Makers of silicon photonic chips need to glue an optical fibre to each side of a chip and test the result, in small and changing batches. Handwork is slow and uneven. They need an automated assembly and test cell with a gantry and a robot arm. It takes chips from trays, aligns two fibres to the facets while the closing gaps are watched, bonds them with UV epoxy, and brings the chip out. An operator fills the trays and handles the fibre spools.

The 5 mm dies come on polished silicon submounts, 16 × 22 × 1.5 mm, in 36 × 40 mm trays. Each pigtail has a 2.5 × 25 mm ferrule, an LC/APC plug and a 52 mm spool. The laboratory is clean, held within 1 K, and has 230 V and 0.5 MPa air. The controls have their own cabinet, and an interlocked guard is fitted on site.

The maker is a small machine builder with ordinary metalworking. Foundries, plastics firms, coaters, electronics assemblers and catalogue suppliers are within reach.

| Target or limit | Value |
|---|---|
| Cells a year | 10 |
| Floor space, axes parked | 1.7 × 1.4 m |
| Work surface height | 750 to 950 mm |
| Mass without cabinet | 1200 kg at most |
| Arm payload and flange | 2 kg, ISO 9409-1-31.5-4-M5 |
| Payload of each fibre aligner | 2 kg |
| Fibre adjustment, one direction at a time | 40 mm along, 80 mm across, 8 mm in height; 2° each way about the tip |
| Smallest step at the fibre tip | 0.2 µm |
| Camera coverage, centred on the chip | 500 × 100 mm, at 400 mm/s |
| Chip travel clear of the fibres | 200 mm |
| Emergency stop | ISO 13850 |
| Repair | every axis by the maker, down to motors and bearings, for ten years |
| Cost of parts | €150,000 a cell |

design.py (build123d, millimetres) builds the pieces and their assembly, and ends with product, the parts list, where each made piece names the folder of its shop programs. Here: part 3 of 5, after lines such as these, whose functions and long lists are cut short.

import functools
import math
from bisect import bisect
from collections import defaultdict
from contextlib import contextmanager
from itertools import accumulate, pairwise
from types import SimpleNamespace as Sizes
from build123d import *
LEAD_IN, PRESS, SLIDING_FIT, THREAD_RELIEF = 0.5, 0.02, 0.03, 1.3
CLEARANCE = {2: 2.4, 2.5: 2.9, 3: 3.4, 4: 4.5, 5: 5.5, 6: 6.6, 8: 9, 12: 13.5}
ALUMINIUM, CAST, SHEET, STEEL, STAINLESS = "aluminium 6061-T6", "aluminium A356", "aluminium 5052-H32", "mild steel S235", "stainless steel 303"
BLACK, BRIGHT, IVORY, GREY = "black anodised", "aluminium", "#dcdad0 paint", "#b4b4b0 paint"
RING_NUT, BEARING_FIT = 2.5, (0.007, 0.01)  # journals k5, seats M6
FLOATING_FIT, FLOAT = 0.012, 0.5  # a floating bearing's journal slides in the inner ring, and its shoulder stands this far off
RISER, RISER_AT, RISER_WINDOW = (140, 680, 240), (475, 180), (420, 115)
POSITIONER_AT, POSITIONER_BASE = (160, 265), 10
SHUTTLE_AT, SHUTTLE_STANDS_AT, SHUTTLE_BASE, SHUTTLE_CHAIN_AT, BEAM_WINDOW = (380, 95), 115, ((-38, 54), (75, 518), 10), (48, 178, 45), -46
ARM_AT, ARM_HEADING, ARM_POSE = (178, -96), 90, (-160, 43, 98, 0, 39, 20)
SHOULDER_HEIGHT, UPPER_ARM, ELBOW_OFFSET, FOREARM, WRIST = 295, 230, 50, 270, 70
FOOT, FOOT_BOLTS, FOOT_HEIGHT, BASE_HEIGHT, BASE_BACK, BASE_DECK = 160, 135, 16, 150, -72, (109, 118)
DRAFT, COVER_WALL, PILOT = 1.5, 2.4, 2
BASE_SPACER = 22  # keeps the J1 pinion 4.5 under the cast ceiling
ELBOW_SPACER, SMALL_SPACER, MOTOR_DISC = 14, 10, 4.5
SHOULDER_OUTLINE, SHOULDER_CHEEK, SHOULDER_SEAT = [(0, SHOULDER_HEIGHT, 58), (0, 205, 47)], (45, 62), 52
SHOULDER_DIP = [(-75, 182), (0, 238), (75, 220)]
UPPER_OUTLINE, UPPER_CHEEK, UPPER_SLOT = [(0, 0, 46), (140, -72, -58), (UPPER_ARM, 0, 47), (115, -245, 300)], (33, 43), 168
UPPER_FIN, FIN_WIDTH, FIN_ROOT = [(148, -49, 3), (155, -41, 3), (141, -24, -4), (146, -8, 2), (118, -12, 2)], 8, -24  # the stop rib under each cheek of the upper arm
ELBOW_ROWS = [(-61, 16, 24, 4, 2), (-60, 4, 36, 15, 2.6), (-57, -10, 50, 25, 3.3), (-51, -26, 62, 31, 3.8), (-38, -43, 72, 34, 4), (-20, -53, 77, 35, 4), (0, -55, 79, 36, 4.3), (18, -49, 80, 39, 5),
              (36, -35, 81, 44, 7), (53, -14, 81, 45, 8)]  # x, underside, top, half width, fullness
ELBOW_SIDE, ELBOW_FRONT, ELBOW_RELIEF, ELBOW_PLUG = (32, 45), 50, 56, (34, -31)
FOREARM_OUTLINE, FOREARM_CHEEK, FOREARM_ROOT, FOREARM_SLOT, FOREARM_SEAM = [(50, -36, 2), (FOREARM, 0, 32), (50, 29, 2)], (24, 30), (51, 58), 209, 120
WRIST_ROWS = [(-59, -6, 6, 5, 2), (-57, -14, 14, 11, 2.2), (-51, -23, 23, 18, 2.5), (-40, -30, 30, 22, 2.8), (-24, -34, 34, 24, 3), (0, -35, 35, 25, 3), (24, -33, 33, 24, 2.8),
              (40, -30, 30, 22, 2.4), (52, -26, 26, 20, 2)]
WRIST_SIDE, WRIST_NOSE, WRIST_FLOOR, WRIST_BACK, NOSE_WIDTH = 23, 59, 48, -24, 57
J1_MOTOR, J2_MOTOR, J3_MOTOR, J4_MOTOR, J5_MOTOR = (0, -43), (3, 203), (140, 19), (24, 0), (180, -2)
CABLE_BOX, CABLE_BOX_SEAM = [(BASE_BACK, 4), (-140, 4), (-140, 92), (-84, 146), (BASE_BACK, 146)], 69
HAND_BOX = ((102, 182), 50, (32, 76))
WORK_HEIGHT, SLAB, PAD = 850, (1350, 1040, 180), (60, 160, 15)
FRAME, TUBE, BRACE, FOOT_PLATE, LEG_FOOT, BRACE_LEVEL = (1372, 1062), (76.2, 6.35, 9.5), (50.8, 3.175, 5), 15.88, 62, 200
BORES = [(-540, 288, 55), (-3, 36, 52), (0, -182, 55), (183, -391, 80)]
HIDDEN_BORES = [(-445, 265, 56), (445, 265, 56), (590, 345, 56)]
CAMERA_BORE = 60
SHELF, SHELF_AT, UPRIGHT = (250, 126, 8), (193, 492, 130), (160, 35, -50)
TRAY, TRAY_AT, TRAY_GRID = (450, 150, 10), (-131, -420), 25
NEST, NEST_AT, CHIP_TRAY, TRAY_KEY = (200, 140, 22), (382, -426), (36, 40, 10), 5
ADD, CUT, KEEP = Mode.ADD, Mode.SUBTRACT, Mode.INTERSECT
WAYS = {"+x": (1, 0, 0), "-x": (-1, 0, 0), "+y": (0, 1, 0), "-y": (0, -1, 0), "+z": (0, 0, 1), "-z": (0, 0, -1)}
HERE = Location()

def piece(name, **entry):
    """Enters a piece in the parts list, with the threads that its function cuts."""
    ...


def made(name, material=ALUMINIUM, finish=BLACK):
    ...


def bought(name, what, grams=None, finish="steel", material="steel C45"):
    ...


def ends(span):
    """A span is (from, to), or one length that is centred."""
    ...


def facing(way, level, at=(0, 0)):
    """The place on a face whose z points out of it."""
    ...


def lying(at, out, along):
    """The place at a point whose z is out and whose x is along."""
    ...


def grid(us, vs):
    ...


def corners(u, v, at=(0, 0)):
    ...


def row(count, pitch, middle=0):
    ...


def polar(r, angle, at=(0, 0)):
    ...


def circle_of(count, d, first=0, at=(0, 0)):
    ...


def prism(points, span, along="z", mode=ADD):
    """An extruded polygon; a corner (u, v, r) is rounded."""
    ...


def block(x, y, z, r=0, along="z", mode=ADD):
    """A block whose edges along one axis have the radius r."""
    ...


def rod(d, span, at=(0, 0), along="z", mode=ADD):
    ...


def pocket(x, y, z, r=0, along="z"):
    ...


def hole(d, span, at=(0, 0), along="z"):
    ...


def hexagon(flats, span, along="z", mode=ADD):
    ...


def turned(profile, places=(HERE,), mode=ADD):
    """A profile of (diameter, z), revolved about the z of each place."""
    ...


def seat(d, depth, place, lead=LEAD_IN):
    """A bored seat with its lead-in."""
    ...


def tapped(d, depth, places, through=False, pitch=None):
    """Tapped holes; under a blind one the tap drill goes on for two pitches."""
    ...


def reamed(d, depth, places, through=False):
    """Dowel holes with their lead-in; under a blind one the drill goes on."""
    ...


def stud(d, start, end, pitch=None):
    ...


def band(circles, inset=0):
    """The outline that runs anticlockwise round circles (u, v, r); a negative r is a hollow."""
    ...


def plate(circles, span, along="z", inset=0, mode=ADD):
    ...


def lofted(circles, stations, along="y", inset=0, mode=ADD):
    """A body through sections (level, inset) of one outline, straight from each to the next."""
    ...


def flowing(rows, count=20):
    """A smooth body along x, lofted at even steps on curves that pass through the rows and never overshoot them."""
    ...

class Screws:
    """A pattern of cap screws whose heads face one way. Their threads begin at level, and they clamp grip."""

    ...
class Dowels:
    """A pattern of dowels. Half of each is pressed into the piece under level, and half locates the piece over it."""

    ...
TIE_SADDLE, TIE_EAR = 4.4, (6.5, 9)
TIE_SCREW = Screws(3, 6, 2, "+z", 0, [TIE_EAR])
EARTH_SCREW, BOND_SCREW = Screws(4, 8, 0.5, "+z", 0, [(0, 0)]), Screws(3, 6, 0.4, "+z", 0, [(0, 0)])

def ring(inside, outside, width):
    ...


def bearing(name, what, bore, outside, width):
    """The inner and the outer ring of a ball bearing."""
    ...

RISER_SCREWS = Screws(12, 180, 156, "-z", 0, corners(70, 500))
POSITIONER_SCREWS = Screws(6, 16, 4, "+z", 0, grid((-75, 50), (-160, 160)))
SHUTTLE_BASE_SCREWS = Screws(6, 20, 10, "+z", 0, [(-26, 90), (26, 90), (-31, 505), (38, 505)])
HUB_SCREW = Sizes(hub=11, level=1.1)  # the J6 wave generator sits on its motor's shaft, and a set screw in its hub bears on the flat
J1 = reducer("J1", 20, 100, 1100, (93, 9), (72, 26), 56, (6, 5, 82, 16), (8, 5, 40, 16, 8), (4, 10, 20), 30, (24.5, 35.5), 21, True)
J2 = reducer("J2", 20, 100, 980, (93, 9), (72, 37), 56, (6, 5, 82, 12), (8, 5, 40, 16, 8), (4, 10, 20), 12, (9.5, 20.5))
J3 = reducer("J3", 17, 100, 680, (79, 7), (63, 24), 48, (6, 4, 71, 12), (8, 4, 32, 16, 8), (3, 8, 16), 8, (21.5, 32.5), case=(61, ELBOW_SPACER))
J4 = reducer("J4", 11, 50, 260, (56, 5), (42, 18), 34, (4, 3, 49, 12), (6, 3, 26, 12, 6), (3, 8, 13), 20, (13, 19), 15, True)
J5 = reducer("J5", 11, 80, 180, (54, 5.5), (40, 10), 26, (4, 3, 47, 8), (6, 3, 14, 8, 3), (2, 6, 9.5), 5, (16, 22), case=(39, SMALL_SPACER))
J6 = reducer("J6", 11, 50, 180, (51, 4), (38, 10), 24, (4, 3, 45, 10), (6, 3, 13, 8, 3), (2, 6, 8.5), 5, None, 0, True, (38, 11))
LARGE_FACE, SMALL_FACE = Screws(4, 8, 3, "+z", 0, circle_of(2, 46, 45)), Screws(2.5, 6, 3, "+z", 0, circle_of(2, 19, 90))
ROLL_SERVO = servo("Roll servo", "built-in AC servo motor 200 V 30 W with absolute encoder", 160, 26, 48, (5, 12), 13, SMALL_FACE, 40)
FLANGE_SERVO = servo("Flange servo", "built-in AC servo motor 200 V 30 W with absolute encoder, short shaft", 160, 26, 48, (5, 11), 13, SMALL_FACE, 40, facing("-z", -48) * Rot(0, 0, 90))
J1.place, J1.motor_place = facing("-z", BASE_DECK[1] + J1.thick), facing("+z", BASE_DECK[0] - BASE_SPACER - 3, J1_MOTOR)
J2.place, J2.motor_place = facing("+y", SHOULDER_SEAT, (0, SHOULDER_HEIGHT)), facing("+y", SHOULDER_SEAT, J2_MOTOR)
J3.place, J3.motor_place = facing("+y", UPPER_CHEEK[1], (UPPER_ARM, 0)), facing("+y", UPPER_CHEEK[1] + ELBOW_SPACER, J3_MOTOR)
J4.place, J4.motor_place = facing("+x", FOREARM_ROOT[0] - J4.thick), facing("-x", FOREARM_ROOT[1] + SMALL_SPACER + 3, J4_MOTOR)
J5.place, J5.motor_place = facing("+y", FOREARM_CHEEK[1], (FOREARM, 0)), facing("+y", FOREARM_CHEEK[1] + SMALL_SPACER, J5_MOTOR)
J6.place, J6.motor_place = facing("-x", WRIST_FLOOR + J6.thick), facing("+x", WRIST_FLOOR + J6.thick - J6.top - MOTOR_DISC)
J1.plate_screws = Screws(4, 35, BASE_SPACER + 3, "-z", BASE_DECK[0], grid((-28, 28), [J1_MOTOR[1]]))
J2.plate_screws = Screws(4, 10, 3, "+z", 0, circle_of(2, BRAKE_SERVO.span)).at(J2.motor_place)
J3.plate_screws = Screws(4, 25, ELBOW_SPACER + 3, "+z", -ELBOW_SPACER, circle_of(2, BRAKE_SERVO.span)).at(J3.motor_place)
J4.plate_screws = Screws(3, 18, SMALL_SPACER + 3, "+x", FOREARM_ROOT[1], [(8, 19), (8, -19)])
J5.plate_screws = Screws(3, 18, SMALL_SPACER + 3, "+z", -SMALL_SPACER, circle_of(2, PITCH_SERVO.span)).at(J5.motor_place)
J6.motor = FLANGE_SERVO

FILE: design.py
@made("Roll motor plate", finish=BRIGHT)
def make_roll_motor_plate():
    with BuildPart() as part:
        plate([(0, 0, 13), (-16, 19, 4.5), (-J4_MOTOR[0], 0, -12), (-16, -19, 4.5)], (0, 3))
        seat(ROLL_SERVO.pilot, 3, facing("-z", 0))
        SMALL_FACE.clear()
        Screws(3, 0, 3, "+z", 0, [(-16, 19), (-16, -19)]).slot(1.5)
    return part.part


MOTOR_DISC_OUTSIDE = [(J6.case - 0.2, 0), (J6.case - 0.2, MOTOR_DISC), (J6.cup + 0.17, MOTOR_DISC), (J6.cup + 0.17, MOTOR_DISC + 1)]


@made("Flange motor disc", finish=BRIGHT)
def make_flange_motor_disc():
    """It closes the back of the J6 reducer, and centres the motor in it."""
    with BuildPart() as disc:
        turned([(0, 0), *MOTOR_DISC_OUTSIDE, (0, MOTOR_DISC + 1)])
        seat(FLANGE_SERVO.pilot, MOTOR_DISC + 1, facing("-z", 0))
        FLANGE_MOTOR_SCREWS.clear(MOTOR_DISC + 1 - FLANGE_MOTOR_SCREWS.grip)
        J6.disc_screws.at(facing("-z", MOTOR_DISC + J6.top)).clear()
        pocket((0, J6.case), 3.4, (MOTOR_DISC - HUB_SCREW.level - 1.1, MOTOR_DISC + 1))  # the way for the set screw and its key
    return disc.part


def trunnion(name, number, ring_size, spigot, cheek, bore, screws):
    """The hollow pin opposite a drive; the harness runs through it. Its flange lies on z = 0.
    The reducer's bearing locates the link, so the bearing on this pin floats."""
    (journal, _, width), (d, circle, length) = ring_size, screws
    flange, tip = circle + 2 * d + 2, -cheek - 1 - width
    sliding, shoulder = journal - FLOATING_FIT, tip + width + FLOAT
    t = Sizes(spigot=spigot, cheek=cheek, ring=ring_size, screws=Screws(d, length, 2, "+z", 0, circle_of(4, circle, 45)),
              outside=[(journal - 1, tip), (sliding, tip + LEAD_IN), (sliding, shoulder), (spigot - 0.04, shoulder), (spigot - 0.04, 0), (flange, 0), (flange, 2)],
              inside=[(bore + 3, tip), (bore, tip + 1.5), (bore, -1), (bore + 6, 2)], bearing=bearing(f"{name} bearing", number, *ring_size))

    @made(f"{name} trunnion", STAINLESS, "stainless steel")
    def make_trunnion():
        with BuildPart() as pin:
            turned(t.outside + t.inside[::-1])
            t.screws.clear()
        return pin.part

    t.make = make_trunnion
    return t


FLANGE_MOTOR_SCREWS = Screws(2.5, 4, 1.4, "+z", 0, circle_of(2, 19, 90))
SHOULDER_PIN = trunnion("Shoulder", "sealed ball bearing 6810 C3, 50 x 65 x 7", (50, 65, 7), 54, 8, 40, (4, 63, 10))
ELBOW_PIN = trunnion("Elbow", "sealed ball bearing 6808 C3, 40 x 52 x 7", (40, 52, 7), 43, 10, 32, (3, 51, 10))
WRIST_PIN = trunnion("Wrist", "sealed ball bearing 6804 C3, 20 x 32 x 7", (20, 32, 7), 23, 6, 14, (3, 30, 8))
make_shoulder_trunnion, make_elbow_trunnion, make_wrist_trunnion = SHOULDER_PIN.make, ELBOW_PIN.make, WRIST_PIN.make
make_base_spacer = piece("Base spacer", bought="spacer sleeve 8 x 4.3 x 22", material=ALUMINIUM, finish=BRIGHT)(lambda: ring(4.3, 8, BASE_SPACER))
make_roll_spacer = piece("Roll spacer", bought="spacer sleeve 6 x 3.2 x 10", material=ALUMINIUM, finish=BRIGHT)(lambda: ring(3.2, 6, SMALL_SPACER))
make_elbow_spacer = piece("Elbow spacer", bought="spacer sleeve 10 x 4.3 x 14", material=ALUMINIUM, finish=BRIGHT)(lambda: ring(4.3, 10, ELBOW_SPACER))

# ISO 9409-1-31.5-4-M5; the face lies on z = 0
TOOL_SCREWS = Screws(5, 16, 9, "+z", 0, circle_of(4, 31.5, 45))


@made("Tool flange", STAINLESS, "stainless steel")
def make_tool_flange():
    with BuildPart() as flange:
        rod(40, (-10, 0))
        seat(J6.output, PILOT, facing("-z", -10))
        seat(20, 5, HERE)
        J6.output_screws.at(facing("-z", -8 - J6.length)).clear()
        J6.output_dowel.at(facing("-z", -8 - J6.length)).slip(J6.output_screws.grip)
        TOOL_SCREWS.tap(10)
        seat(5, 10, Pos(15.75, 0, 0))
    return flange.part


# ---------------------------------------------------------------- Arm: castings

def drafted(circles, half, edge=0, inset=0, mode=ADD):
    """A body that narrows to both sides of the parting y = 0, with rounded edges."""
    body = extrude(Plane.XZ * Face(band(circles, inset)), half, taper=DRAFT, mode=Mode.PRIVATE).solid()
    if edge:
        body = body.fillet(edge, body.faces().sort_by(Axis.Y)[0].edges())
    add(body.fuse(body.mirror(Plane.XZ)), mode=mode)


def oblong(u, v, r):
    (u0, u1), (v0, v1) = ends(u), ends(v)
    return [(u0 + r, v0 + r, r), (u1 - r, v0 + r, r), (u1 - r, v1 - r, r), (u0 + r, v1 - r, r)]


def drive_cheeks(gear, pin, at, inner, outer):
    """The seats of a fork: the reducer on +y, the trunnion on -y."""
    seat(gear.body, outer - inner, gear.place)
    gear.screws.at(gear.place).tap(outer - inner)
    seat(pin.spigot, outer - inner, facing("-y", -outer, at))
    pin.screws.at(facing("-y", -outer, at)).tap(outer - inner)

def driven_hub(gear, pin, side, flange):
    """The seats of a link that turns in a fork: the reducer's output on +y, the bearing on -y."""
    floor = flange - gear.length + PILOT
    hole(gear.body + 2, (floor, side + 3), along="y")
    seat(gear.output, PILOT, facing("+y", floor))
    gear.output_screws.at(facing("+y", flange)).clear()
    reamed(gear.output_dowel.d + (-PRESS if gear.forked else PRESS), gear.output_screws.grip, gear.output_dowel.at(facing("+y", flange)).turned_over().mouths, True)
    seat(pin.ring[1] - BEARING_FIT[1], pin.ring[2], facing("-y", -side))
    hole(pin.ring[1] - 5, (-side, floor - PILOT - gear.output_screws.grip), along="y")


FOOT_SCREWS = Screws(8, 30, FOOT_HEIGHT - 1, "+z", 0, corners(FOOT_BOLTS, FOOT_BOLTS))
FOOT_DOWELS, DECK_SCREWS = Dowels(6, 16, "+z", 0, [(-68, 0), (68, 0)]), Screws(4, 8, 0, "+z", BASE_HEIGHT - 4, grid((-43, 43), [-61]))
EARTH_SPOT, BOND_SPOTS = Pos(71.5, -46, FOOT_SCREWS.grip), [facing("-y", BASE_BACK, (x, 99)) for x in (-24, 24)]  # machined, and masked from the paint
SPARE_EARTH = Pos(-2 * EARTH_SPOT.position.X, 0, 0) * EARTH_SPOT
# The loom is tied to a screwed saddle on each side of J1 to J4, and on the forearm's cheek before J5; in the elbow and the forearm the screw comes through the wall
LOOM_POST, LOOM_POST_LENGTH = facing("-z", BASE_DECK[0], (36, -8)), 80
FOREARM_ROOM, TIE_SLEEVE = (2 * FOREARM_CHEEK[0] - 3, (-27, 25)), 18  # the sleeve holds the forearm's saddle on the axis of J4
LOOM_TIES = {"base": LOOM_POST * Pos(0, 0, LOOM_POST_LENGTH) * Rot(0, 0, -90) * Pos(-TIE_EAR[0], -TIE_EAR[1], 0), "shoulder": lying((0, -SHOULDER_SEAT, 238), "-y", "+z"),
             "upper arm": lying((176, -UPPER_CHEEK[1], 24), "-y", "+x"), "elbow": lying((-16, 9, 25), "-y", "+z"),
             "forearm": lying((135, 0, FOREARM_ROOM[1][0] + TIE_SLEEVE), "+z", "-x"), "cheek": lying((158, -FOREARM_CHEEK[1], 12), "-y", "+x"),
             "hand box": lying((158, HAND_BOX[1] / 2, 64), "+y", (3, 0, 1)), "elbow side": lying((8, ELBOW_SIDE[1], 66), "+y", (1, 0, 1))}
BACK_SCREWS = {key: Screws(3, grip + 4, grip, "-z", 0, [TIE_EAR]).at(LOOM_TIES[key]) for key, grip in (("elbow", 16), ("forearm", TIE_SLEEVE + 3))}
# A bonding lead goes from link to link, to a screw on a bare, machined face of each
LINK_EARTHS = {"base": lying((0, BASE_BACK, 120), "-y", "-z"), "shoulder": lying((-27, -SHOULDER_SEAT, 240), "-y", "+z"), "upper arm": lying((188, -UPPER_CHEEK[1], -4), "-y", "+z"),
               "elbow": lying((0, UPPER_CHEEK[1] - J3.length - J3.output_screws.grip, -7), "-y", "+z"), "cheek": lying((158, -FOREARM_CHEEK[1], -19), "-y", (-1, 0, 3)),
               "wrist": lying((WRIST_BACK, 11, 21), "-x", (0, -3, -1))}
CABLE_BOX_SCREWS = Screws(4, 12, 5, "-y", BASE_BACK, corners(88, 100, (0, 78)))
SHOULDER_COVER_POINTS = [polar(52.5, a, (0, SHOULDER_HEIGHT)) for a in (48, 132)] + grid((-47.5, 47.5), [245]) + [polar(42, a, (0, 205)) for a in (-45, -135)]
UPPER_COVER_POINTS = [(112, 38), (112, 1), (186, 42), (176, -15)]
UPPER_HOLES, UPPER_TOP = grid((-8, 36), row(2, 24)), 43.5  # fixing holes for the user's gear
UPPER_COVER_OUTLINE = [(126, 21, 31), (140, -72, -61), (UPPER_ARM, 0, 44)]
FOREARM_COVER_POINTS = [(128, 22), (128, -26), (FOREARM_SLOT - 1, 24), (FOREARM_SLOT - 1, -25), (FOREARM + 27.5, 0)]
ROOT_COVER_POINTS = [(90, 22.5), (110, -26)]
BULKHEAD_SCREWS = Screws(3, 12, FOREARM_CHEEK[1] - FOREARM_ROOM[0] / 2, "-y", -FOREARM_ROOM[0] / 2, grid([FOREARM_SLOT - 7], (-14, 12)))
WRIST_CAP_SCREWS = Screws(3, 8, 3, "-x", WRIST_BACK, [(-7, 28), (7, 28)])
TETHER_SCREW = Screws(3, 8, 0.8, "+x", WRIST_NOSE, [(40, 0)])  # it keeps the feed-through's stator from turning
HAND_BOX_SCREWS = Screws(3, 8, 3, "+z", HAND_BOX[2][0], [(108, 18), (108, -18), (176, 18), (176, -18)])


def side_screws(points, way, level, length=10):
    return Screws(3, length, 4, way, level * WAYS[way][1], points)


make_tie_sleeve = piece("Tie sleeve", bought="spacer sleeve 8 x 3.2 x 18", material=ALUMINIUM, finish=BRIGHT)(lambda: ring(3.2, 8, TIE_SLEEVE))


@bought("Blanking screw", "nylon blanking screw M4, slotted", finish="#5f8fdc plastic", material="PA6")
def make_blanking_screw():
    """It shuts the foot's spare earth point."""
    with BuildPart() as plug:
        turned([(0, 0), (9, 0), (9, 1.5), (6, 2.5), (0, 2.5)])
        pocket(10, 1, (1.5, 2.5))
        stud(4, 0, -6)
    return plug.part


@bought("Loom post", "hexagon stand-off M3 x 80, male and female, 8 across", finish="zinc steel")
def make_loom_post():
    with BuildPart() as post:
        hexagon(8, (0, LOOM_POST_LENGTH))
        stud(3, 0, -5)
        tapped(3, 6, [Pos(0, 0, LOOM_POST_LENGTH)])
    return post.part


@functools.cache
def base_skin():
    with BuildPart() as skin:
        extrude(Face(band(oblong(FOOT, FOOT, 13))), FOOT_HEIGHT, taper=3)
        fillet(skin.edges().group_by(Axis.Z)[-1], 3)
        flare = lambda r, back: [(0, 0, r), (-39, -61, back), (39, -61, back)]
        add(Solid.make_loft([Pos(0, 0, z) * band(flare(r, back)) for z, r, back in ((FOOT_HEIGHT - 1, 74, 17), (22, 69.5, 16), (40, 66, 15.5), (BASE_HEIGHT, 60, 13))], ruled=True))
    return skin.part


@functools.cache
def base_room():
    with BuildPart() as room:
        extrude(Pos(0, 0, -2) * Face(band([(0, 0, 53), (-29, -56, 11), (29, -56, 11)])), BASE_DECK[0], taper=1)
        fillet(room.edges().group_by(Axis.Z)[-1], 4)
    return room.part


@made("Arm base", CAST, IVORY)
def make_arm_base():
    with BuildPart() as base:
        add(base_skin())
        add(base_room(), mode=CUT)
        pocket(110, (-FOOT, BASE_BACK), (0, BASE_HEIGHT))
        pocket(72, (BASE_BACK, -55), (24, 92), 9, "y")
        hole(97, (BASE_DECK[1] + 4, BASE_HEIGHT))
        hole(93.1, (BASE_DECK[1], BASE_DECK[1] + 4))
        hole(50, (BASE_DECK[0] - 3, BASE_DECK[1]))
        J1.screws.at(J1.place).tap(11)
        hole(12, (BASE_DECK[0] - 3, BASE_DECK[0]), grid((-28, 28), [J1_MOTOR[1]]))
        J1.plate_screws.tap()
        FOOT_SCREWS.clear(4)
        CABLE_BOX_SCREWS.tap()
        FOOT_DOWELS.slip_and_slot()
        hole(8, (BASE_HEIGHT - 4, BASE_HEIGHT), [tuple(mouth.position)[:2] for mouth in DECK_SCREWS.mouths])
        DECK_SCREWS.tap()
        hole(14, (EARTH_SPOT.position.Z, FOOT_HEIGHT), [tuple(spot.position)[:2] for spot in (EARTH_SPOT, SPARE_EARTH)])
        EARTH_SCREW.at(EARTH_SPOT, SPARE_EARTH).tap()
        EARTH_SCREW.at(*BOND_SPOTS).tap(7)
        BOND_SCREW.at(LINK_EARTHS["base"]).tap()
        hole(12, (BASE_DECK[0] - 3, BASE_DECK[0]), tuple(LOOM_POST.position)[:2])
        tapped(3, 6, [LOOM_POST])
    return base.part


@functools.cache
def shoulder_skin():
    with BuildPart() as skin:
        turned([(0, BASE_HEIGHT + 1), (120, BASE_HEIGHT + 1), (121, 200), (112, 242), (0, 242)])
        drafted(SHOULDER_OUTLINE, SHOULDER_CHEEK[1], inset=-1.8)
    return skin.part


@made("Shoulder", CAST, IVORY)
def make_shoulder():
    inner, outer = SHOULDER_CHEEK
    with BuildPart() as shoulder:
        add(shoulder_skin())
        prism([*SHOULDER_DIP, (75, 380), (-75, 380)], 2 * inner, "y", CUT)
        pocket((J2_MOTOR[0] - 22, J2_MOTOR[0] + 22), 2 * outer, (J2_MOTOR[1] - 24, J2_MOTOR[1] + 21), 8, "y")
        for way in (1, -1):
            plate(SHOULDER_OUTLINE, (way * SHOULDER_SEAT, way * outer), "y", 9.5, CUT)
            side_screws(SHOULDER_COVER_POINTS, "+y" if way > 0 else "-y", outer).tap()
        drive_cheeks(J2, SHOULDER_PIN, (0, SHOULDER_HEIGHT), inner, SHOULDER_SEAT)
        J2.plate_screws.tap()
        seat(J1.output, PILOT, facing("-z", BASE_HEIGHT + 1))
        J1.output_screws.at(J1.place).clear()
        J1.output_dowel.at(J1.place).slip(J1.output_screws.grip)
        TIE_SCREW.at(LOOM_TIES["shoulder"]).tap()
        BOND_SCREW.at(LINK_EARTHS["shoulder"]).tap(SHOULDER_SEAT - inner)
        hole(24, (BASE_HEIGHT, 170))
        hole(20, (-SHOULDER_SEAT, 0), (0, 178), "y")
        hole(52, (BASE_HEIGHT + 1 + PILOT + J1.output_screws.grip, 245))
    return shoulder.part


@functools.cache
def upper_arm_skin():
    with BuildPart() as skin:
        drafted(UPPER_OUTLINE, UPPER_CHEEK[1], 2)
        drafted(UPPER_FIN, UPPER_CHEEK[1] - 1)
    return skin.part


@functools.cache
def upper_arm_room():
    with BuildPart() as room:
        plate([(0, 0, 38), (135, 20, 25)], 68, "y")
        fillet(room.edges().filter_by(Plane.XZ), 3)
        prism([(-50, 5), (42, 5, 5), (48, 40), (-50, 40)], 100, mode=CUT)
    return room.part


@made("Upper arm", CAST, IVORY)
def make_upper_arm():
    inner, outer = UPPER_CHEEK
    with BuildPart() as arm:
        add(upper_arm_skin())
        pocket((UPPER_SLOT, 320), 2 * inner, 200, 9)
        pocket((110, UPPER_SLOT + 10), 2 * (outer - 1 - FIN_WIDTH), (-100, FIN_ROOT), 5)
        pocket((J3_MOTOR[0] - 22, J3_MOTOR[0] + 22), 2 * outer, (J3_MOTOR[1] - 21, J3_MOTOR[1] + 21), 8.5, "y")
        pocket((101, 130), (-outer, -20), (9, 31), 6, "y")
        add(upper_arm_room(), mode=CUT)
        driven_hub(J2, SHOULDER_PIN, outer, SHOULDER_SEAT)
        drive_cheeks(J3, ELBOW_PIN, (UPPER_ARM, 0), inner, outer)
        J3.plate_screws.tap()
        hole(8, (UPPER_TOP, 60), UPPER_HOLES)
        tapped(3, 4, [Pos(*at, UPPER_TOP) for at in UPPER_HOLES])
        TIE_SCREW.at(LOOM_TIES["upper arm"]).tap()
        BOND_SCREW.at(LINK_EARTHS["upper arm"]).tap()
        side_screws(UPPER_COVER_POINTS, "+y", outer).tap()
        side_screws(UPPER_COVER_POINTS + [polar(37, -15, (UPPER_ARM, 0))], "-y", outer).tap()
    return arm.part


@functools.cache
def elbow_skin():
    x, y, z = LOOM_TIES["elbow side"].position
    with BuildPart() as skin:
        add(flowing(ELBOW_ROWS))
        lofted([(x, z, 7.5), (x + 12, z - 2, 6)], [(12, -1.5), (y, 0)])  # the boss for the camera cable's saddle
    return skin.part


@functools.cache
def elbow_room():
    with BuildPart() as room:
        plate([(0, 0, 32), (30, 8, 9), (22, 28, -10), (2, 59, 10), (-19, 50, 13)], (-22, 9), "y")
        fillet(room.edges().filter_by(Plane.XZ), 3)
    return room.part


@made("Elbow plug", "PA12", IVORY)
def make_elbow_plug():
    """It lies flush in the back of the elbow, bedded in silicone, and shuts the way to the screws of the J4 reducer"""
    (d, end), axis = ELBOW_PLUG, (0, ELBOW_OFFSET)
    with BuildPart() as plug:
        rod(d - 0.35, (-70, end), axis, "x")
        add(elbow_skin(), mode=KEEP)
        hole(d - 10, (end - 7, end), (0, ELBOW_OFFSET - 2), "x")
    return plug.part


@made("Elbow", CAST, IVORY)
def make_elbow():
    axis, roll = (0, ELBOW_OFFSET), Pos(0, 0, ELBOW_OFFSET) * J4.place
    floor = FOREARM_ROOT[0] - J4.thick - J4.length + PILOT
    with BuildPart() as elbow:
        add(elbow_skin())
        add(elbow_room(), mode=CUT)
        pocket((ELBOW_FRONT, 90), 100, 200)
        for way in (1, -1):  # the faces that turn in the fork
            plate([(0, 0, ELBOW_RELIEF), (-80, 0, ELBOW_RELIEF)], (way * ELBOW_SIDE[0], way * 50), "y", mode=CUT)
        driven_hub(J3, ELBOW_PIN, ELBOW_SIDE[0], UPPER_CHEEK[1])
        hole(57, (ELBOW_FRONT - 8, ELBOW_FRONT), axis, "x")
        hole(J4.body + 2, (floor, ELBOW_FRONT), axis, "x")
        seat(J4.output, PILOT, facing("+x", floor, axis))
        J4.output_screws.at(roll).clear()
        J4.output_dowel.at(roll).slip(J4.output_screws.grip)
        BACK_SCREWS["elbow"].clear(12)
        BOND_SCREW.at(LINK_EARTHS["elbow"]).tap(J3.output_screws.grip)
        TIE_SCREW.at(LOOM_TIES["elbow side"]).tap()
        for way in ("+y", "-y"):  # fixing holes for the user's gear
            tapped(4, 7, [facing(way, WAYS[way][1] * ELBOW_SIDE[1], (43, 46))])
        pocket((-26, -2), (-50, -25), (60, 64), 1.9, "y")
        hole(17, (0, floor), axis, "x")
        hole(ELBOW_PLUG[0], (-70, ELBOW_PLUG[1]), axis, "x")
        hole(ELBOW_PLUG[0] - 1.5, (-70, floor - PILOT - J4.output_screws.grip), axis, "x")
    return elbow.part


@functools.cache
def forearm_skin():
    with BuildPart() as skin:
        drafted(FOREARM_OUTLINE, FOREARM_CHEEK[1])
        drafted(oblong(HAND_BOX[0], (20, HAND_BOX[2][0] + 2), 2), HAND_BOX[1] / 2)
    return skin.part


@functools.cache
def forearm_room():
    with BuildPart() as room:
        block((FOREARM_ROOT[1] + 2, 235), *FOREARM_ROOM)
        fillet(room.edges(), 2)
    return room.part


@made("Forearm bulkhead", "PA12", IVORY)
def make_forearm_bulkhead():
    """It shuts the way by which the J4 drive goes in, and keeps fingers from the belts"""
    width, (low, high) = FOREARM_ROOM
    with BuildPart() as wall:
        block((FOREARM_SLOT - 12, FOREARM_SLOT - 1), (-width / 2, width / 2 - 0.6), (low + 0.3, high - 0.3), 2.5, "x")
        pocket((FOREARM_SLOT - 12, FOREARM_SLOT - 4), (8 - width / 2, width), 100)
        insert_holes(3, BULKHEAD_SCREWS.mouths)
    return wall.part


@made("Forearm", CAST, IVORY)
def make_forearm():
    inner, outer = FOREARM_CHEEK
    with BuildPart() as arm:
        add(forearm_skin())
        add(forearm_room(), mode=CUT)
        pocket((0, FOREARM_ROOT[0]), 100, 100)
        pocket((90, 200), 100, (HAND_BOX[2][0], 50))
        pocket((FOREARM_SLOT, 340), 2 * inner, 100, 8.5)
        prism([(FOREARM_ROOT[1], -27, 5), (82, -27, 5), (82, -17), (150, -17, 5), (150, 17, 5), (82, 17), (82, 27, 5), (FOREARM_ROOT[1], 27, 5)], 2 * outer, "y", CUT)
        hole(30, 2 * outer, J5_MOTOR, "y")
        hole(24, (20, 40), (142, 0))
        hole(28, FOREARM_ROOT, along="x")
        J4.screws.at(J4.place).tap(7)
        J4.plate_screws.tap(7)
        drive_cheeks(J5, WRIST_PIN, (FOREARM, 0), inner, outer)
        J5.plate_screws.tap(7.5)
        HAND_BOX_SCREWS.tap(7)
        BULKHEAD_SCREWS.clear()
        Screws(3, 0, 3, "-z", -TIE_SLEEVE, [TIE_EAR]).at(LOOM_TIES["forearm"]).clear(8)
        BOND_SCREW.at(LINK_EARTHS["cheek"]).tap(7.5)
        TIE_SCREW.at(LOOM_TIES["cheek"]).tap()
        side_screws(ROOT_COVER_POINTS + FOREARM_COVER_POINTS[:4], "+y", outer).tap()
        side_screws(ROOT_COVER_POINTS + FOREARM_COVER_POINTS, "-y", outer).tap()
    return arm.part


@functools.cache
def wrist_body():
    return flowing(WRIST_ROWS)


@functools.cache
def wrist_skin():
    with BuildPart() as nose:
        turned([(0, 34), (37, 34), (NOSE_WIDTH, 47), (NOSE_WIDTH, WRIST_NOSE + 2.5), (0, WRIST_NOSE + 2.5)], [facing("+x", 0)])
        fillet(nose.edges().filter_by(GeomType.CIRCLE).sort_by(Axis.X)[1], 7)
    with BuildPart() as skin:
        add(wrist_body())
        add(nose.part)
        lug = oblong((WRIST_FLOOR + 1, WRIST_NOSE + 2), 11, 2)
        lofted(lug, [(24, -0.5), (TETHER_SCREW.mouths[0].position.Y + 5, 0)])
    return skin.part


def wrist_sides(span):
    """The faces that turn in the fork."""
    for way in (1, -1):
        pocket(span, (way * WRIST_SIDE, way * 50), 100)


@made("Wrist cap", "PA12", IVORY)
def make_wrist_cap():
    """It comes off for the plugs of the J6 motor."""
    inner = [(x + COVER_WALL * (x < WRIST_BACK), low + COVER_WALL, high - COVER_WALL, min(half - 2, WRIST_SIDE - 2), n) for x, low, high, half, n in WRIST_ROWS[:6]]
    with BuildPart() as room:
        add(flowing(inner, 14))
        block(200, 100, 49, mode=KEEP)
    with BuildPart() as cap:
        add(wrist_body())
        pocket((WRIST_BACK, 70), 80, 80)
        wrist_sides(200)
        add(room.part, mode=CUT)
        WRIST_CAP_SCREWS.clear(30)
    return cap.part


@made("Wrist", CAST, IVORY)
def make_wrist():
    with BuildPart() as wrist:
        add(wrist_skin())
        pocket((WRIST_NOSE, 70), 100, 80)
        wrist_sides((-70, 38))
        TETHER_SCREW.tap(WRIST_NOSE - WRIST_FLOOR - 0.5)
        driven_hub(J5, WRIST_PIN, WRIST_SIDE, FOREARM_CHEEK[1])
        seat(J6.flange + 0.2, WRIST_NOSE - WRIST_FLOOR, facing("+x", WRIST_NOSE))
        seat(J6.case, WRIST_FLOOR - J6.motor_place.position.X + 2.5, facing("+x", WRIST_FLOOR))
        pocket((-70, WRIST_BACK), 80, 80)
        hole(28, (WRIST_BACK, WRIST_FLOOR), along="x")
        pocket((WRIST_BACK, -5), 29, 35, 8.5, "x")  # room for the fingers at the plugs
        WRIST_CAP_SCREWS.tap()
        BOND_SCREW.at(LINK_EARTHS["wrist"]).tap()
        J6.screws.at(J6.place).tap()
    return wrist.part


# ---------------------------------------------------------------- Arm: covers. Each rim lies on y = 0.

def crown(circles, way, height, shoulder, wall=0, slope=0):
    """A cushion over an outline: it rises to height within shoulder of the rim; with a slope it falls away toward -x."""
    side, top, far = WAYS[way][1], height - wall, max(u for u, _, _ in circles)
    sections = []
    for angle in (0, 12, 26, 42, 58, 74, 88):
        rise = math.sin(math.radians(angle))
        outline = Plane.XZ * band(circles, wall + (shoulder - wall) * (1 - math.cos(math.radians(angle))))
        sections.append(Pos(far, side * top * rise, 0) * Rot(0, 0, side * slope * rise) * Pos(-far, 0, 0) * outline)
    return Solid.make_loft(sections)


RIB_RELIEF = (34, (91, -46))  # in the forearm's root covers, for the stop ribs at the end of J3


def cover(circles, way, height, shoulder, points, slope=0, span=None, blisters=()):
    side, cushions = WAYS[way][1], [(circles, height), *blisters]
    top, root = cushions[-1][1], span and span[0] == FOREARM_ROOT[0]
    with BuildPart() as room:
        for outline, rise in cushions:
            add(crown(outline, way, rise, shoulder, COVER_WALL, slope))
        hole(9.4, (-side, side * top), points, "y")
        if root:
            pocket((0, span[0] + COVER_WALL), 100, 100)
            hole(RIB_RELIEF[0] + 2 * COVER_WALL, 100, RIB_RELIEF[1], "y")
    with BuildPart() as shell:
        for outline, rise in cushions:
            add(crown(outline, way, rise, shoulder, 0, slope))
        add(room.part, mode=CUT)
        side_screws(points, way, 0).clear(top)
        if root:
            hole(RIB_RELIEF[0], 100, RIB_RELIEF[1], "y")
        if span:
            block(span, 100, 100, mode=KEEP)
    return shell.part


FOREARM_COVER_OUTLINE = [(FOREARM_ROOT[0] - 8, -26, 11), (FOREARM, 0, 31.2), (FOREARM_ROOT[0] - 8, 19.2, 11)]  # it runs on past the root, so the covers lie flush with the elbow
FOREARM_COVER, BELT_BLISTER = 15.2, [(164, J5_MOTOR[1], 22), (FOREARM, 0, 26)]  # the blister lies over the J5 drive


@made("Shoulder cover", "PA12", IVORY)
def make_shoulder_cover():
    return cover(SHOULDER_OUTLINE, "+y", 19, 20, SHOULDER_COVER_POINTS)


@made("Elbow belt cover", "PA12", IVORY)
def make_elbow_belt_cover():
    return cover(UPPER_COVER_OUTLINE, "+y", 36, 16, UPPER_COVER_POINTS)


@made("Elbow cable cover", "PA12", IVORY)
def make_elbow_cable_cover():
    return cover(UPPER_COVER_OUTLINE, "-y", 24, 20, UPPER_COVER_POINTS + [polar(37, -15, (UPPER_ARM, 0))], 2)


@made("Wrist belt cover", "PA12", IVORY)
def make_wrist_belt_cover():
    return cover(FOREARM_COVER_OUTLINE, "+y", FOREARM_COVER, 8, FOREARM_COVER_POINTS[:4], span=(FOREARM_SEAM + 0.3, 320), blisters=[(BELT_BLISTER, FOREARM_COVER + SMALL_SPACER)])


@made("Wrist cable cover", "PA12", IVORY)
def make_wrist_cable_cover():
    return cover(FOREARM_COVER_OUTLINE, "-y", FOREARM_COVER, 8, FOREARM_COVER_POINTS, span=(FOREARM_SEAM + 0.3, 320))


@made("Roll motor cover", "PA12", IVORY)
def make_roll_motor_cover():
    return cover(FOREARM_COVER_OUTLINE, "+y", FOREARM_COVER, 8, ROOT_COVER_POINTS, span=(FOREARM_ROOT[0], FOREARM_SEAM - 0.3))


@made("Roll cable cover", "PA12", IVORY)
def make_roll_cable_cover():
    return cover(FOREARM_COVER_OUTLINE, "-y", FOREARM_COVER, 8, ROOT_COVER_POINTS, span=(FOREARM_ROOT[0], FOREARM_SEAM - 0.3))


# ---------------------------------------------------------------- Arm: boxes, boards and pick tool

BOX_SLOPE = Plane((0, -112, 119), (1, 0, 0), (0, -54, 56)).location
LID_SCREWS = Screws(3, 8, 3, "+z", 0, [(-40, 0), (40, 0)])
BATTERY_BOARD, BATTERY_BOARD_SCREWS = (62, 54), Screws(3, 6, 1.6, "+z", 0, [(-26, -22), (26, -22)])
CELL_ROWS, CELL_PINS, CELL_RIVET = (17.5, -0.2), 52, (2.64, 23.25, 6)  # two AA holders
HAND_BOARD, HAND_BOARD_SCREWS, HAND_BOARD_PLACE = (44, 30), Screws(3, 6, 1.6, "+z", 0, [(-17.5, 0), (17.5, 0)]), facing("-z", 66, (142, 0))
ARM_SOCKETS = [facing("-y", -140, (x, 58)) for x in (-24, 24)]
ARM_CONNECTOR = "heavy-duty connector set, 32 contacts, 250 V 10 A: panel socket and screw-locked hood"
SOCKET_SCREWS, LOCKING_SCREWS = Screws(3, 8, 3, "+z", 0, [(10, -28), (-10, 28)]), Screws(3, 16, 9, "+z", 16, [(0, -29), (0, 29)])
AIR_INLETS = [facing("-y", -140, (x, 15)) for x in (-40, -8)]
HAND_GLAND, AIR_OUTLETS = facing("+y", HAND_BOX[1] / 2, (162, 44)), [facing("+y", HAND_BOX[1] / 2, (x, 44)) for x in (130, 145)]


INSERT, INSERT_LENGTH = {3: 4.15, 5: 6.55, 8: 9.75}, 5  # at the root of a knurl that is 0.5 larger and melts into the wall


@functools.cache
def insert(d):
    @bought(f"Insert M{d}", f"knurled heat-set insert M{d} x {INSERT_LENGTH}", None, "brass", "brass C360")
    def make_insert():
        with BuildPart() as bush:
            turned([(0, 0), (INSERT[d], 0), (INSERT[d], 1 - INSERT_LENGTH), (INSERT[d] - 0.6, -INSERT_LENGTH), (0, -INSERT_LENGTH)])
            tapped(d, INSERT_LENGTH, [HERE], True)
        return bush.part
    return make_insert


make_screw_insert, make_fitting_insert, make_socket_insert = map(insert, INSERT)


def insert_holes(d, mouths):
    turned([(0, 0), (INSERT[d] - 0.05, 0), (INSERT[d] - 0.05, -INSERT_LENGTH - 1.5), (0, -INSERT_LENGTH - 1.5)], mouths, CUT)


@made("Connector box", "PA12", "#46474a paint")
def make_connector_box():
    with BuildPart() as shell:
        prism(CABLE_BOX, 100, "x")
        prism([(BASE_BACK, 7), (-134, 7), (-134, 89.5), (-81.5, 140), (BASE_BACK, 140)], 94, "x", CUT)
        for way in (1, -1):
            block((way * 38, way * 47), (BASE_BACK - 5, BASE_BACK), (7, 140))
            pocket((way * 49.4, way * 50), (-140, BASE_BACK), (CABLE_BOX_SEAM - 0.5, CABLE_BOX_SEAM + 0.5))
        CABLE_BOX_SCREWS.clear(70)
        for place in ARM_SOCKETS:
            pocket((place.position.X - 11, place.position.X + 11), (-140, -134), (36, 80), 2, "y")
        insert_holes(3, SOCKET_SCREWS.at(*ARM_SOCKETS).mouths + LID_SCREWS.at(BOX_SLOPE).mouths + BATTERY_BOARD_SCREWS.at(BOX_SLOPE).mouths)
        insert_holes(5, AIR_INLETS)
        add(BOX_SLOPE * Pos(0, 2.5, 0) * Box(57, 38, 14, mode=Mode.PRIVATE), mode=CUT)
    return shell.part


@made("Battery lid", finish=BRIGHT)
def make_battery_lid():
    with BuildPart() as lid:
        block(90, 62, (0, 3), 3)
        block(70, 62, (0, 21), 3)
        pocket(70, (-31, -13), (15, 21))
        pocket(66, 58, (0, 13), 3.5)
        pocket(66, (-11, 29), (0, 19), 3.5)
        LID_SCREWS.clear()
    return lid.part


def circuit_board(size, screws):
    with BuildPart() as board:
        block(*size, (0, 1.6))
        hole(3.2, (0, 1.6), [tuple(mouth.position)[:2] for mouth in screws.mouths])
    return board.part


@made("Battery board", "FR4", "green")
def make_battery_board():
    d, x, y = CELL_RIVET
    with BuildPart() as board:
        add(circuit_board(BATTERY_BOARD, BATTERY_BOARD_SCREWS))
        hole(d, (0, 1.6), [(way * x, level - way * y) for level in CELL_ROWS for way in (1, -1)])
    return board.part


@made("Hand board", "FR4", "green")
def make_hand_board():
    return circuit_board(HAND_BOARD, HAND_BOARD_SCREWS)


@bought("Arm socket", ARM_CONNECTOR, 70, "zinc", ALUMINIUM)
def make_arm_socket():
    with BuildPart() as socket:
        block(32, 66, (0, 3), 4)
        block(30, 48, (3, 16), 3)
        block(8, 66, (3, 16), 3)
        block(21, 43, (-7, 0), 2)
        pocket(24, 42, (6, 16), 2)
        SOCKET_SCREWS.clear()
        LOCKING_SCREWS.tap()
    return socket.part


@bought("Arm plug", ARM_CONNECTOR, 160, "zinc", ALUMINIUM)
def make_arm_plug():
    with BuildPart() as plug:
        block(24, 42, (6, 16), 2)
        prism([(-25, 16), (25, 16), (25, 46, 6), (14, 58, 3), (-14, 58, 3), (-25, 46, 6)], 31, "x")
        block(35, 54, (19, 25), 3)
        block(8, 66, (16, 25), 3)
        hexagon(24, (58, 64))
        turned([(0, 64), (23, 64), (23, 72), (17, 78), (0, 78)])
        LOCKING_SCREWS.clear()
    return plug.part


@made("Hand box", "PA12", IVORY)
def make_hand_box():
    (x0, x1), width, (low, high) = HAND_BOX
    with BuildPart() as shell:
        block((x0, x1), width, (low, high), 4)
        fillet(shell.edges().group_by(Axis.Z)[-1], 3)
        for level in (low + 5, high - 8):  # the grooves that set off plinth and lid
            pocket((x0, x1), width, (level, level + 0.8))
            block((x0 + 0.6, x1 - 0.6), width - 1.2, (level, level + 0.8), 3.4)
        pocket((x0 + 11, x1 - 11), (COVER_WALL - width / 2, width / 2 - 5), (low, high - COVER_WALL), 3)
        pocket((x0 + COVER_WALL, x1 - COVER_WALL), 26, (low, high - COVER_WALL), 3)
        bosses = HAND_BOARD_SCREWS.at(HAND_BOARD_PLACE)
        rod(8, (HAND_BOARD_PLACE.position.Z, high - 1), [tuple(mouth.position)[:2] for mouth in bosses.mouths])
        insert_holes(3, bosses.mouths)
        HAND_BOX_SCREWS.clear(high - low)
        insert_holes(3, TIE_SCREW.at(LOOM_TIES["hand box"]).mouths)
        insert_holes(8, [HAND_GLAND])
        insert_holes(5, AIR_OUTLETS)
    return shell.part


# The black drum is a rotary feed-through. The outside lines end on its stator, which stays with the wrist, so J6 winds none of them.
FEED_THROUGH = "rotary feed-through for ISO 9409-1-31.5-4-M5, sealed: two air ways, four signal rings 2 A, Gigabit Ethernet with power; moulded leads"
DRUM, DRUM_CORE, DRUM_SPLIT, TOOL_PLATE, STEM_FACE = 66, 46, 15, (26, 32), -5
TOOL_PLATE_SCREWS = Screws(4, 14, 6, "+z", TOOL_PLATE[0], circle_of(4, 52, 45))
STEM_SCREWS = Screws(4, 12, 6, "-z", TOOL_PLATE[1], [(-11.5, -5.5), (-11.5, 5.5)])
CARRIER_SCREWS, PICK_SCREWS = Screws(3, 16, 9, "+x", STEM_FACE, [(0, 60), (0, 72)]), Screws(3, 16, 10, "-z", 84, [(8, -7.6), (8, 7.6)])
TOOL_CAMERA, TOOL_VALVE, TOOL_FILTER = Pos(73, 0, TOOL_PLATE[0]), Pos(46, 0, TOOL_PLATE[0]), Pos(-45, 8, TOOL_PLATE[0])
TOOL_UNIT, TOOL_UNIT_SCREWS, FILTER_SCREWS = ((-80, 14), 21), Screws(3, 10, 6, "+z", 0, [(0, -24), (0, 4)]), Screws(3, 10, 6, "+z", 0, [(0, -8), (0, 8)])
FILTER_PORTS = [facing(way, WAYS[way][1] * 14, (0, -9)) for way in ("-y", "+y")]
PICK_PORT = facing("-x", -16, (0, 116))
# The nozzle gives way: its plunger slides against a light spring, and presses a die with about 0.5 N over the whole stroke
PLUNGER, PICK_STROKE, PICK_NOSE, PICK_PIN = (8, (99, 136)), 2, 132, 103.5
PICK_SPRING = Sizes(wire=0.25, outer=4, coils=12, free=25, seat=82)
STATOR_PORTS = {name: Rot(0, 0, angle) * facing("+x", DRUM / 2, (0, -4)) for name, angle in (("camera", 84), ("valve", 56), ("air 1", 64), ("air 2", 72))}
ROTOR_PORTS = {name: Rot(0, 0, angle) * facing("+x", DRUM / 2, (0, 20)) for name, angle in (("camera", 92), ("valve", 68), ("air 1", 76), ("air 2", 83))}


@bought("Feed-through rotor", FEED_THROUGH, 110, BLACK, ALUMINIUM)
def make_feed_through_rotor():
    with BuildPart() as rotor:
        turned([(0, -3), (DRUM_CORE, -3), (DRUM_CORE, DRUM_SPLIT), (DRUM, DRUM_SPLIT), (DRUM, TOOL_PLATE[0]), (0, TOOL_PLATE[0])])
        seat(40.1, 3, facing("-z", -3))
        hole(42, (TOOL_SCREWS.grip, TOOL_PLATE[0]))
        TOOL_SCREWS.clear()
        seat(5 - PRESS, TOOL_SCREWS.grip, Pos(15.75, 0, TOOL_SCREWS.grip))
        TOOL_PLATE_SCREWS.tap(TOOL_PLATE[0] - DRUM_SPLIT)
    return rotor.part


@bought("Feed-through stator", FEED_THROUGH, 120, BLACK, ALUMINIUM)
def make_feed_through_stator():
    """It runs on the rotor in its own bearings; a springy tether holds it to the wrist."""
    back, reach = WRIST_NOSE - WRIST, TETHER_SCREW.mouths[0].position.Y
    with BuildPart() as stator:
        turned([(DRUM_CORE + 0.1, back + 2), (DRUM - 2, back + 2), (DRUM, back + 3), (DRUM, DRUM_SPLIT - 0.5), (DRUM_CORE + 0.1, DRUM_SPLIT - 0.5)])
        block(10, (-reach - 5, -DRUM / 2 + 3), (back, back + TETHER_SCREW.grip), 1)
        block(10, (-DRUM / 2 + 0.5, -DRUM / 2 + 3), (back, back + 4))
        hole(CLEARANCE[3], (back, back + TETHER_SCREW.grip), (0, -reach))
    return stator.part


@made("Tool plate", finish=BRIGHT)
def make_tool_plate():
    with BuildPart() as part:
        prism([(-54, -30, 4), (88, -30, 4), (88, 20, 4), (36, 20, 9), (28, 28, 4), (-54, 28, 4)], TOOL_PLATE)
        TOOL_PLATE_SCREWS.clear()
        STEM_SCREWS.clear()
        TOOL_UNIT_SCREWS.at(TOOL_CAMERA, TOOL_VALVE).clear()
        FILTER_SCREWS.at(TOOL_FILTER).clear()
    return part.part


@made("Gripper stem", finish=BRIGHT)
def make_gripper_stem():
    with BuildPart() as stem:
        prism([(-18, TOOL_PLATE[1]), (STEM_FACE, TOOL_PLATE[1]), (STEM_FACE, 78), (-27, 78, 2), (-27, 54, 2), (-18, 48, 5)], 21, "y")
        STEM_SCREWS.tap()
        CARRIER_SCREWS.tap()
    return stem.part


@made("Gripper carrier", finish="grey anodised")
def make_gripper_carrier():
    """The plunger's spring bears on its underside."""
    with BuildPart() as carrier:
        block((STEM_FACE, 20), 24, (53, 84), 2, "x")
        CARRIER_SCREWS.clear(20 - STEM_FACE - CARRIER_SCREWS.grip)
        PICK_SCREWS.clear(21)
        hole(PICK_SPRING.outer + 1, (PICK_SPRING.seat, 84))
    return carrier.part

@made("Pick body", finish=BRIGHT)
def make_pick_body():
    with BuildPart() as body:
        block(26, 22, (84, 110), 3)
        block((-16, 14), 28, (110, 124), 3)
        block(16, 16, (124, PICK_NOSE), 3)
        PICK_SCREWS.tap()
        tapped(5, 5.3, [PICK_PORT])
        reamed(PLUNGER[0], PICK_NOSE - PLUNGER[1][0] + PICK_STROKE + 0.5, [Pos(0, 0, PICK_NOSE)])
        hole(PICK_SPRING.outer + 1, (84, PICK_NOSE))
        hole(3.2, (-16, 0), (0, PICK_PORT.position.Z), "x")
        hole(2, (-13, 0), (0, 90), "x")  # vents the spring's room, so that the vacuum doesn't lift the plunger
        reamed(3 - PRESS, 26, [facing("-x", -13, (0, PICK_PIN))], True)
    return body.part


@made("Pick plunger", "acetal (POM)", "black plastic")
def make_pick_plunger():
    """A cross pin in its slot ends the stroke and keeps it from turning."""
    (d, (low, high)), port = PLUNGER, PICK_PORT.position.Z + PICK_STROKE / 2
    with BuildPart() as plunger:
        rod(d - 0.04, (low, high))
        with BuildSketch(Plane.YZ) as slot:
            with Locations((0, PICK_PIN + PICK_STROKE / 2)):
                SlotOverall(3 + PICK_STROKE, 3.05, rotation=90)
        extrude(slot.sketch, d, both=True, mode=CUT)
        tapped(5, 5.3, [Pos(0, 0, high)])
        hole(2.5, (port, high))
        hole(3.2, d, (0, port), "x")
    return plunger.part


@made("Pick spring", "spring steel", "steel")
def make_pick_spring():
    return ring(PICK_SPRING.outer - 2 * PICK_SPRING.wire, PICK_SPRING.outer, PLUNGER[1][0] - PICK_SPRING.seat)


@bought("Vacuum nozzle", "die pick-up tool, M5, 1 mm bore", finish="stainless steel")
def make_vacuum_nozzle():
    with BuildPart() as nozzle:
        turned([(0, 0), (9, 0), (9, 3), (3, 9), (2, 12), (0, 12)])
        stud(5, 0, -4)
        hole(1, (-4, 12))
    return nozzle.part


@bought("Arm camera", "flat GigE camera with folded lens and ring light, powered over Ethernet", 150, "#e4e4e4 paint", ALUMINIUM)
def make_arm_camera():
    span, height = TOOL_UNIT
    with BuildPart() as camera:
        block(29, span, (-height, 0), 3, "y")
        for x in (-7, 7):
            pocket((x - 1, x + 1), span, (-height, 1 - height))
        rod(24, (0, 10), (0, -46))
        hole(18, (7, 10), (0, -46))
        TOOL_UNIT_SCREWS.tap()
    return camera.part


@bought("Vacuum valve", "vacuum valve 24 V 1 W with ejector and pressure switch", 90, "white plastic", "PBT-GF30")
def make_vacuum_valve():
    (far, near), height = TOOL_UNIT
    with BuildPart() as valve:
        block(20, (far + 4, near), (-height, 0), 2)
        for y in (-20, -48):
            pocket(20, (y, y + 1), (-height, 1 - height))
        TOOL_UNIT_SCREWS.tap()
    return valve.part


@bought("Vacuum filter", "in-line vacuum filter 10 um, M5 ports", 14, "white plastic", "PC")
def make_vacuum_filter():
    with BuildPart() as body:
        block(14, 28, (-17, 0), 2)
        rod(12, (-22, -17))
        tapped(5, 4.5, FILTER_PORTS)
        hole(3, 28, (0, -9), "y")
        FILTER_SCREWS.tap(4.6)
    return body.part


# ---------------------------------------------------------------- Stand

FRAME_TOP = WORK_HEIGHT - SLAB[2] - PAD[2]
LEG_LENGTH = FRAME_TOP - TUBE[0] - LEG_FOOT
STAND_EARTH = facing("+y", TUBE[0] / 2)


def square_tube(size, length, mitred=False):
    side, wall, r = size
    with BuildPart() as tube:
        block(length, side, side, r, "x")
        pocket(length, side - 2 * wall, side - 2 * wall, r - wall, "x")
        if mitred:
            prism([(-length / 2, -side / 2), (length / 2, -side / 2), (length / 2 - side, side / 2), (side - length / 2, side / 2)], side, mode=KEEP)
        if length == FRAME[0]:
            EARTH_SCREW.at(STAND_EARTH).tap(wall)
    return tube.part


make_long_rail = made("Long rail", STEEL, GREY)(lambda: square_tube(TUBE, FRAME[0], True))
make_short_rail = made("Short rail", STEEL, GREY)(lambda: square_tube(TUBE, FRAME[1], True))
make_leg = made("Leg", STEEL, GREY)(lambda: square_tube(TUBE, LEG_LENGTH))
make_long_brace = made("Long brace", STEEL, GREY)(lambda: square_tube(BRACE, FRAME[0] - 2 * TUBE[0]))
make_short_brace = made("Short brace", STEEL, GREY)(lambda: square_tube(BRACE, FRAME[1] - 2 * TUBE[0]))


@made("Foot plate", STEEL, GREY)
def make_foot_plate():
    with BuildPart() as part:
        block(90, 90, (0, FOOT_PLATE), 8)
        tapped(16, FOOT_PLATE, [Pos(0, 0, FOOT_PLATE)], True)
    return part.part


@bought("Levelling foot", "levelling foot 80 mm, M16, 15 kN", finish="zinc steel")
def make_levelling_foot():
    with BuildPart() as foot:
        turned([(0, 0), (80, 0), (80, 6), (30, 18), (0, 18)])
        hexagon(24, (18, 28))
        stud(16, 28, 90)
    return foot.part


FOOT_NUT = 14.8


@piece("Foot nut", bought="ISO4032 M16", finish="zinc steel")
def make_foot_nut():
    with BuildPart() as nut:
        hexagon(24, (0, FOOT_NUT))
        turned([(16, 0), (24, 0), (28, 1.5), (28, FOOT_NUT - 1.5), (24, FOOT_NUT), (16, FOOT_NUT)], mode=KEEP)
    return nut.part


@bought("Isolator", "elastomer vibration isolator pad, 4 kN", finish="black rubber", material="rubber")
def make_isolator():
    with BuildPart() as pad:
        block(*PAD[:2], (0, PAD[2]), 4)
    return pad.part


# ---------------------------------------------------------------- Slab and fixtures

SPARE_INSERTS = grid([-633], (75, 225, 375)) + grid((-240, -80, 80), (-5, -160, -315)) + [(0, -30), (0, -110), (-253, -185), (16, -298), (46, -324), (144, -327), (351, -305),
                                                                                         (439, -196), (543, -206), (532, -222), (530, -306)]
UPRIGHTS = [Pos(way * 160, 0, 0) for way in (-1, 1)]
UPRIGHT_SCREWS = Screws(6, 25, 15, "+y", SLAB[1] / 2, grid((-55, 55), [-28]))
SHELF_SCREWS = Screws(5, 12, 3, "+z", SHELF_AT[2] - SHELF[2], corners(120, 20, (0, (SLAB[1] + UPRIGHT[1]) / 2)))
TRAY_SCREWS, NEST_SCREWS = Screws(6, 16, 4, "+z", 0, corners(300, 128, (38, 0))), Screws(6, 25, 15, "+z", 0, corners(100, 116, (30, 0)))
CHIP_TRAYS = [(-55, 10), (-55, -42)]
NEST_PORTS = [facing("-x", -NEST[0] / 2, (y, 11)) for _, y in CHIP_TRAYS]
STOP_BUTTON, STOP_BUTTON_SCREWS = facing("+x", SLAB[0] / 2, (-250, -110)), Screws(4, 12, 4, "+z", 0, [(-42, 0), (42, 0)])
INFRARED_PLACE = Pos(BEAM_WINDOW, POSITIONER_AT[1], -SLAB[2])
INFRARED_PORT, INFRARED_LIGHT = facing("-z", 135, (0, 24)), (8, 30)
CAMERA_PLATE_SCREWS, INFRARED_SCREWS = Screws(6, 16, 6, "-z", 0, [(-45, 0), (45, 0)]), Screws(3, 10, 6, "-z", 0, [(-15, 0), (15, 0)])


@bought("Slab", "lapped granite slab, grade 00, with bonded steel inserts", 700000, "#46463f granite", "granite")
def make_slab():
    with BuildPart() as slab:
        block(*SLAB[:2], (-SLAB[2], 0))
        chamfer(slab.edges().filter_by(Axis.Z), 4)
        for x, y, d in BORES + HIDDEN_BORES + [(BEAM_WINDOW, POSITIONER_AT[1], CAMERA_BORE)]:
            hole(d, (-SLAB[2], 0), (x, y))
        hole(13.1, (-18, 0), SPARE_INSERTS)
        RISER_SCREWS.at(*(Pos(way * RISER_AT[0], RISER_AT[1], 0) for way in (-1, 1))).clear(24)
        for screws in (POSITIONER_SCREWS.at(*(Pos(way * POSITIONER_AT[0], POSITIONER_AT[1], 0) * Rot(0, 0, 90 - 90 * way) for way in (-1, 1))), SHUTTLE_BASE_SCREWS,
                       FOOT_SCREWS.at(Pos(*ARM_AT, 0)), TRAY_SCREWS.at(Pos(*TRAY_AT, 0)), NEST_SCREWS.at(Pos(*NEST_AT, 0)), UPRIGHT_SCREWS.at(*UPRIGHTS), CAMERA_PLATE_SCREWS.at(INFRARED_PLACE),
                       STOP_BUTTON_SCREWS.at(STOP_BUTTON)):
            screws.tap()  # each thread lies in a bonded steel insert
        FOOT_DOWELS.at(Pos(*ARM_AT, 0)).press()  # in bonded steel bushes
    return slab.part


@bought("Bore liner", "cable grommet for an 80 mm bore, with rounded mouth", finish="black plastic", material="PA6")
def make_bore_liner():
    """The camera cable slides over it as the arm turns."""
    d = BORES[3][2]
    with BuildPart() as liner:
        turned([(d - 0.2, -24), (d - 0.2, 0), (d + 4, 0), (d + 4, 1.5), (d - 7, 1.5), (d - 7, -24)])
        fillet(liner.edges().group_by(Axis.Z)[-1].sort_by(SortBy.RADIUS)[0], 5)
    return liner.part


@bought("Insert", "bonded threaded insert M6, 13 x 18", finish="stainless steel", material="stainless steel 304")
def make_insert():
    with BuildPart() as insert:
        rod(13, (-18, -0.2))
        tapped(6, 13, [Pos(0, 0, -0.2)])
    return insert.part


@made("Shelf upright")
def make_shelf_upright():
    with BuildPart() as upright:
        block(UPRIGHT[0], (SLAB[1] / 2, SLAB[1] / 2 + UPRIGHT[1]), (UPRIGHT[2], SHELF_AT[2] - SHELF[2]))
        UPRIGHT_SCREWS.clear(UPRIGHT[1] - UPRIGHT_SCREWS.grip)
        SHELF_SCREWS.tap()
    return upright.part


def shelf(way):
    x, y, top = way * (SHELF_AT[0] - UPRIGHTS[1].position.X), *SHELF_AT[1:]
    with BuildPart() as part:
        block((x - SHELF[0] / 2, x + SHELF[0] / 2), (y - SHELF[1] / 2, y + SHELF[1] / 2), (top - SHELF[2], top), 6)
        SHELF_SCREWS.clear(5)
        if way > 0:
            seat(45.2, 1, Pos(*LEVEL_AT, top))
    return part.part


LEVEL_AT = (128, 484)
make_left_shelf, make_right_shelf = made("Left shelf")(lambda: shelf(-1)), made("Right shelf")(lambda: shelf(1))


@bought("Circular level", "circular spirit level, 45 mm", finish="#77756e plastic", material="acrylic")
def make_circular_level():
    with BuildPart() as level:
        turned([(0, 0), (45, 0), (45, 4), (38, 4), (38, 3), (0, 3)])
    return level.part


@made("Tray plate")
def make_tray_plate():
    with BuildPart() as tray:
        block(*TRAY[:2], (0, TRAY[2]), 4)
        TRAY_SCREWS.clear(6)
        tapped(4, TRAY[2], [Pos(x, y, TRAY[2]) for x, y in grid(row(13, TRAY_GRID, -50), row(5, TRAY_GRID))], True)
    return tray.part


def tray_outline(x, y, play=0):
    """One corner is cut off, so that a tray goes in one way round."""
    u, v, r = CHIP_TRAY[0] / 2 + play, CHIP_TRAY[1] / 2 + play, 3.5
    return [(x - u, y - v, r), (x + u, y - v, r), (x + u, y + v - TRAY_KEY, r), (x + u - TRAY_KEY, y + v, r), (x - u, y + v, r)]


@made("Nest")
def make_nest():
    top = NEST[2]
    with BuildPart() as nest:
        block(*NEST[:2], (0, top), 4)
        NEST_SCREWS.clear(7)
        tapped(5, 5.5, NEST_PORTS)
        for x, y in CHIP_TRAYS:
            prism(tray_outline(x, y, 0.2), (top - 2, top), mode=CUT)
            hole(5, (8, top), (x - 12, y))
            hole(3.5, (-NEST[0] / 2, x - 13), (y, 11), "x")
    return nest.part


@bought("Chip tray", "vacuum-release chip tray 36 x 40", finish="white plastic", material="PS")
def make_chip_tray():
    with BuildPart() as tray:
        prism(tray_outline(0, 0), (0, CHIP_TRAY[2]))
        prism(tray_outline(0, 0, -2), (CHIP_TRAY[2] - 1, CHIP_TRAY[2]), mode=CUT)
    return tray.part


@made("Camera plate")
def make_camera_plate():
    with BuildPart() as part:
        block(110, 44, (-6, 0), 5)
        pocket(19, 19, (-6, 0), 3.5)
        CAMERA_PLATE_SCREWS.clear()
        INFRARED_SCREWS.clear()
    return part.part
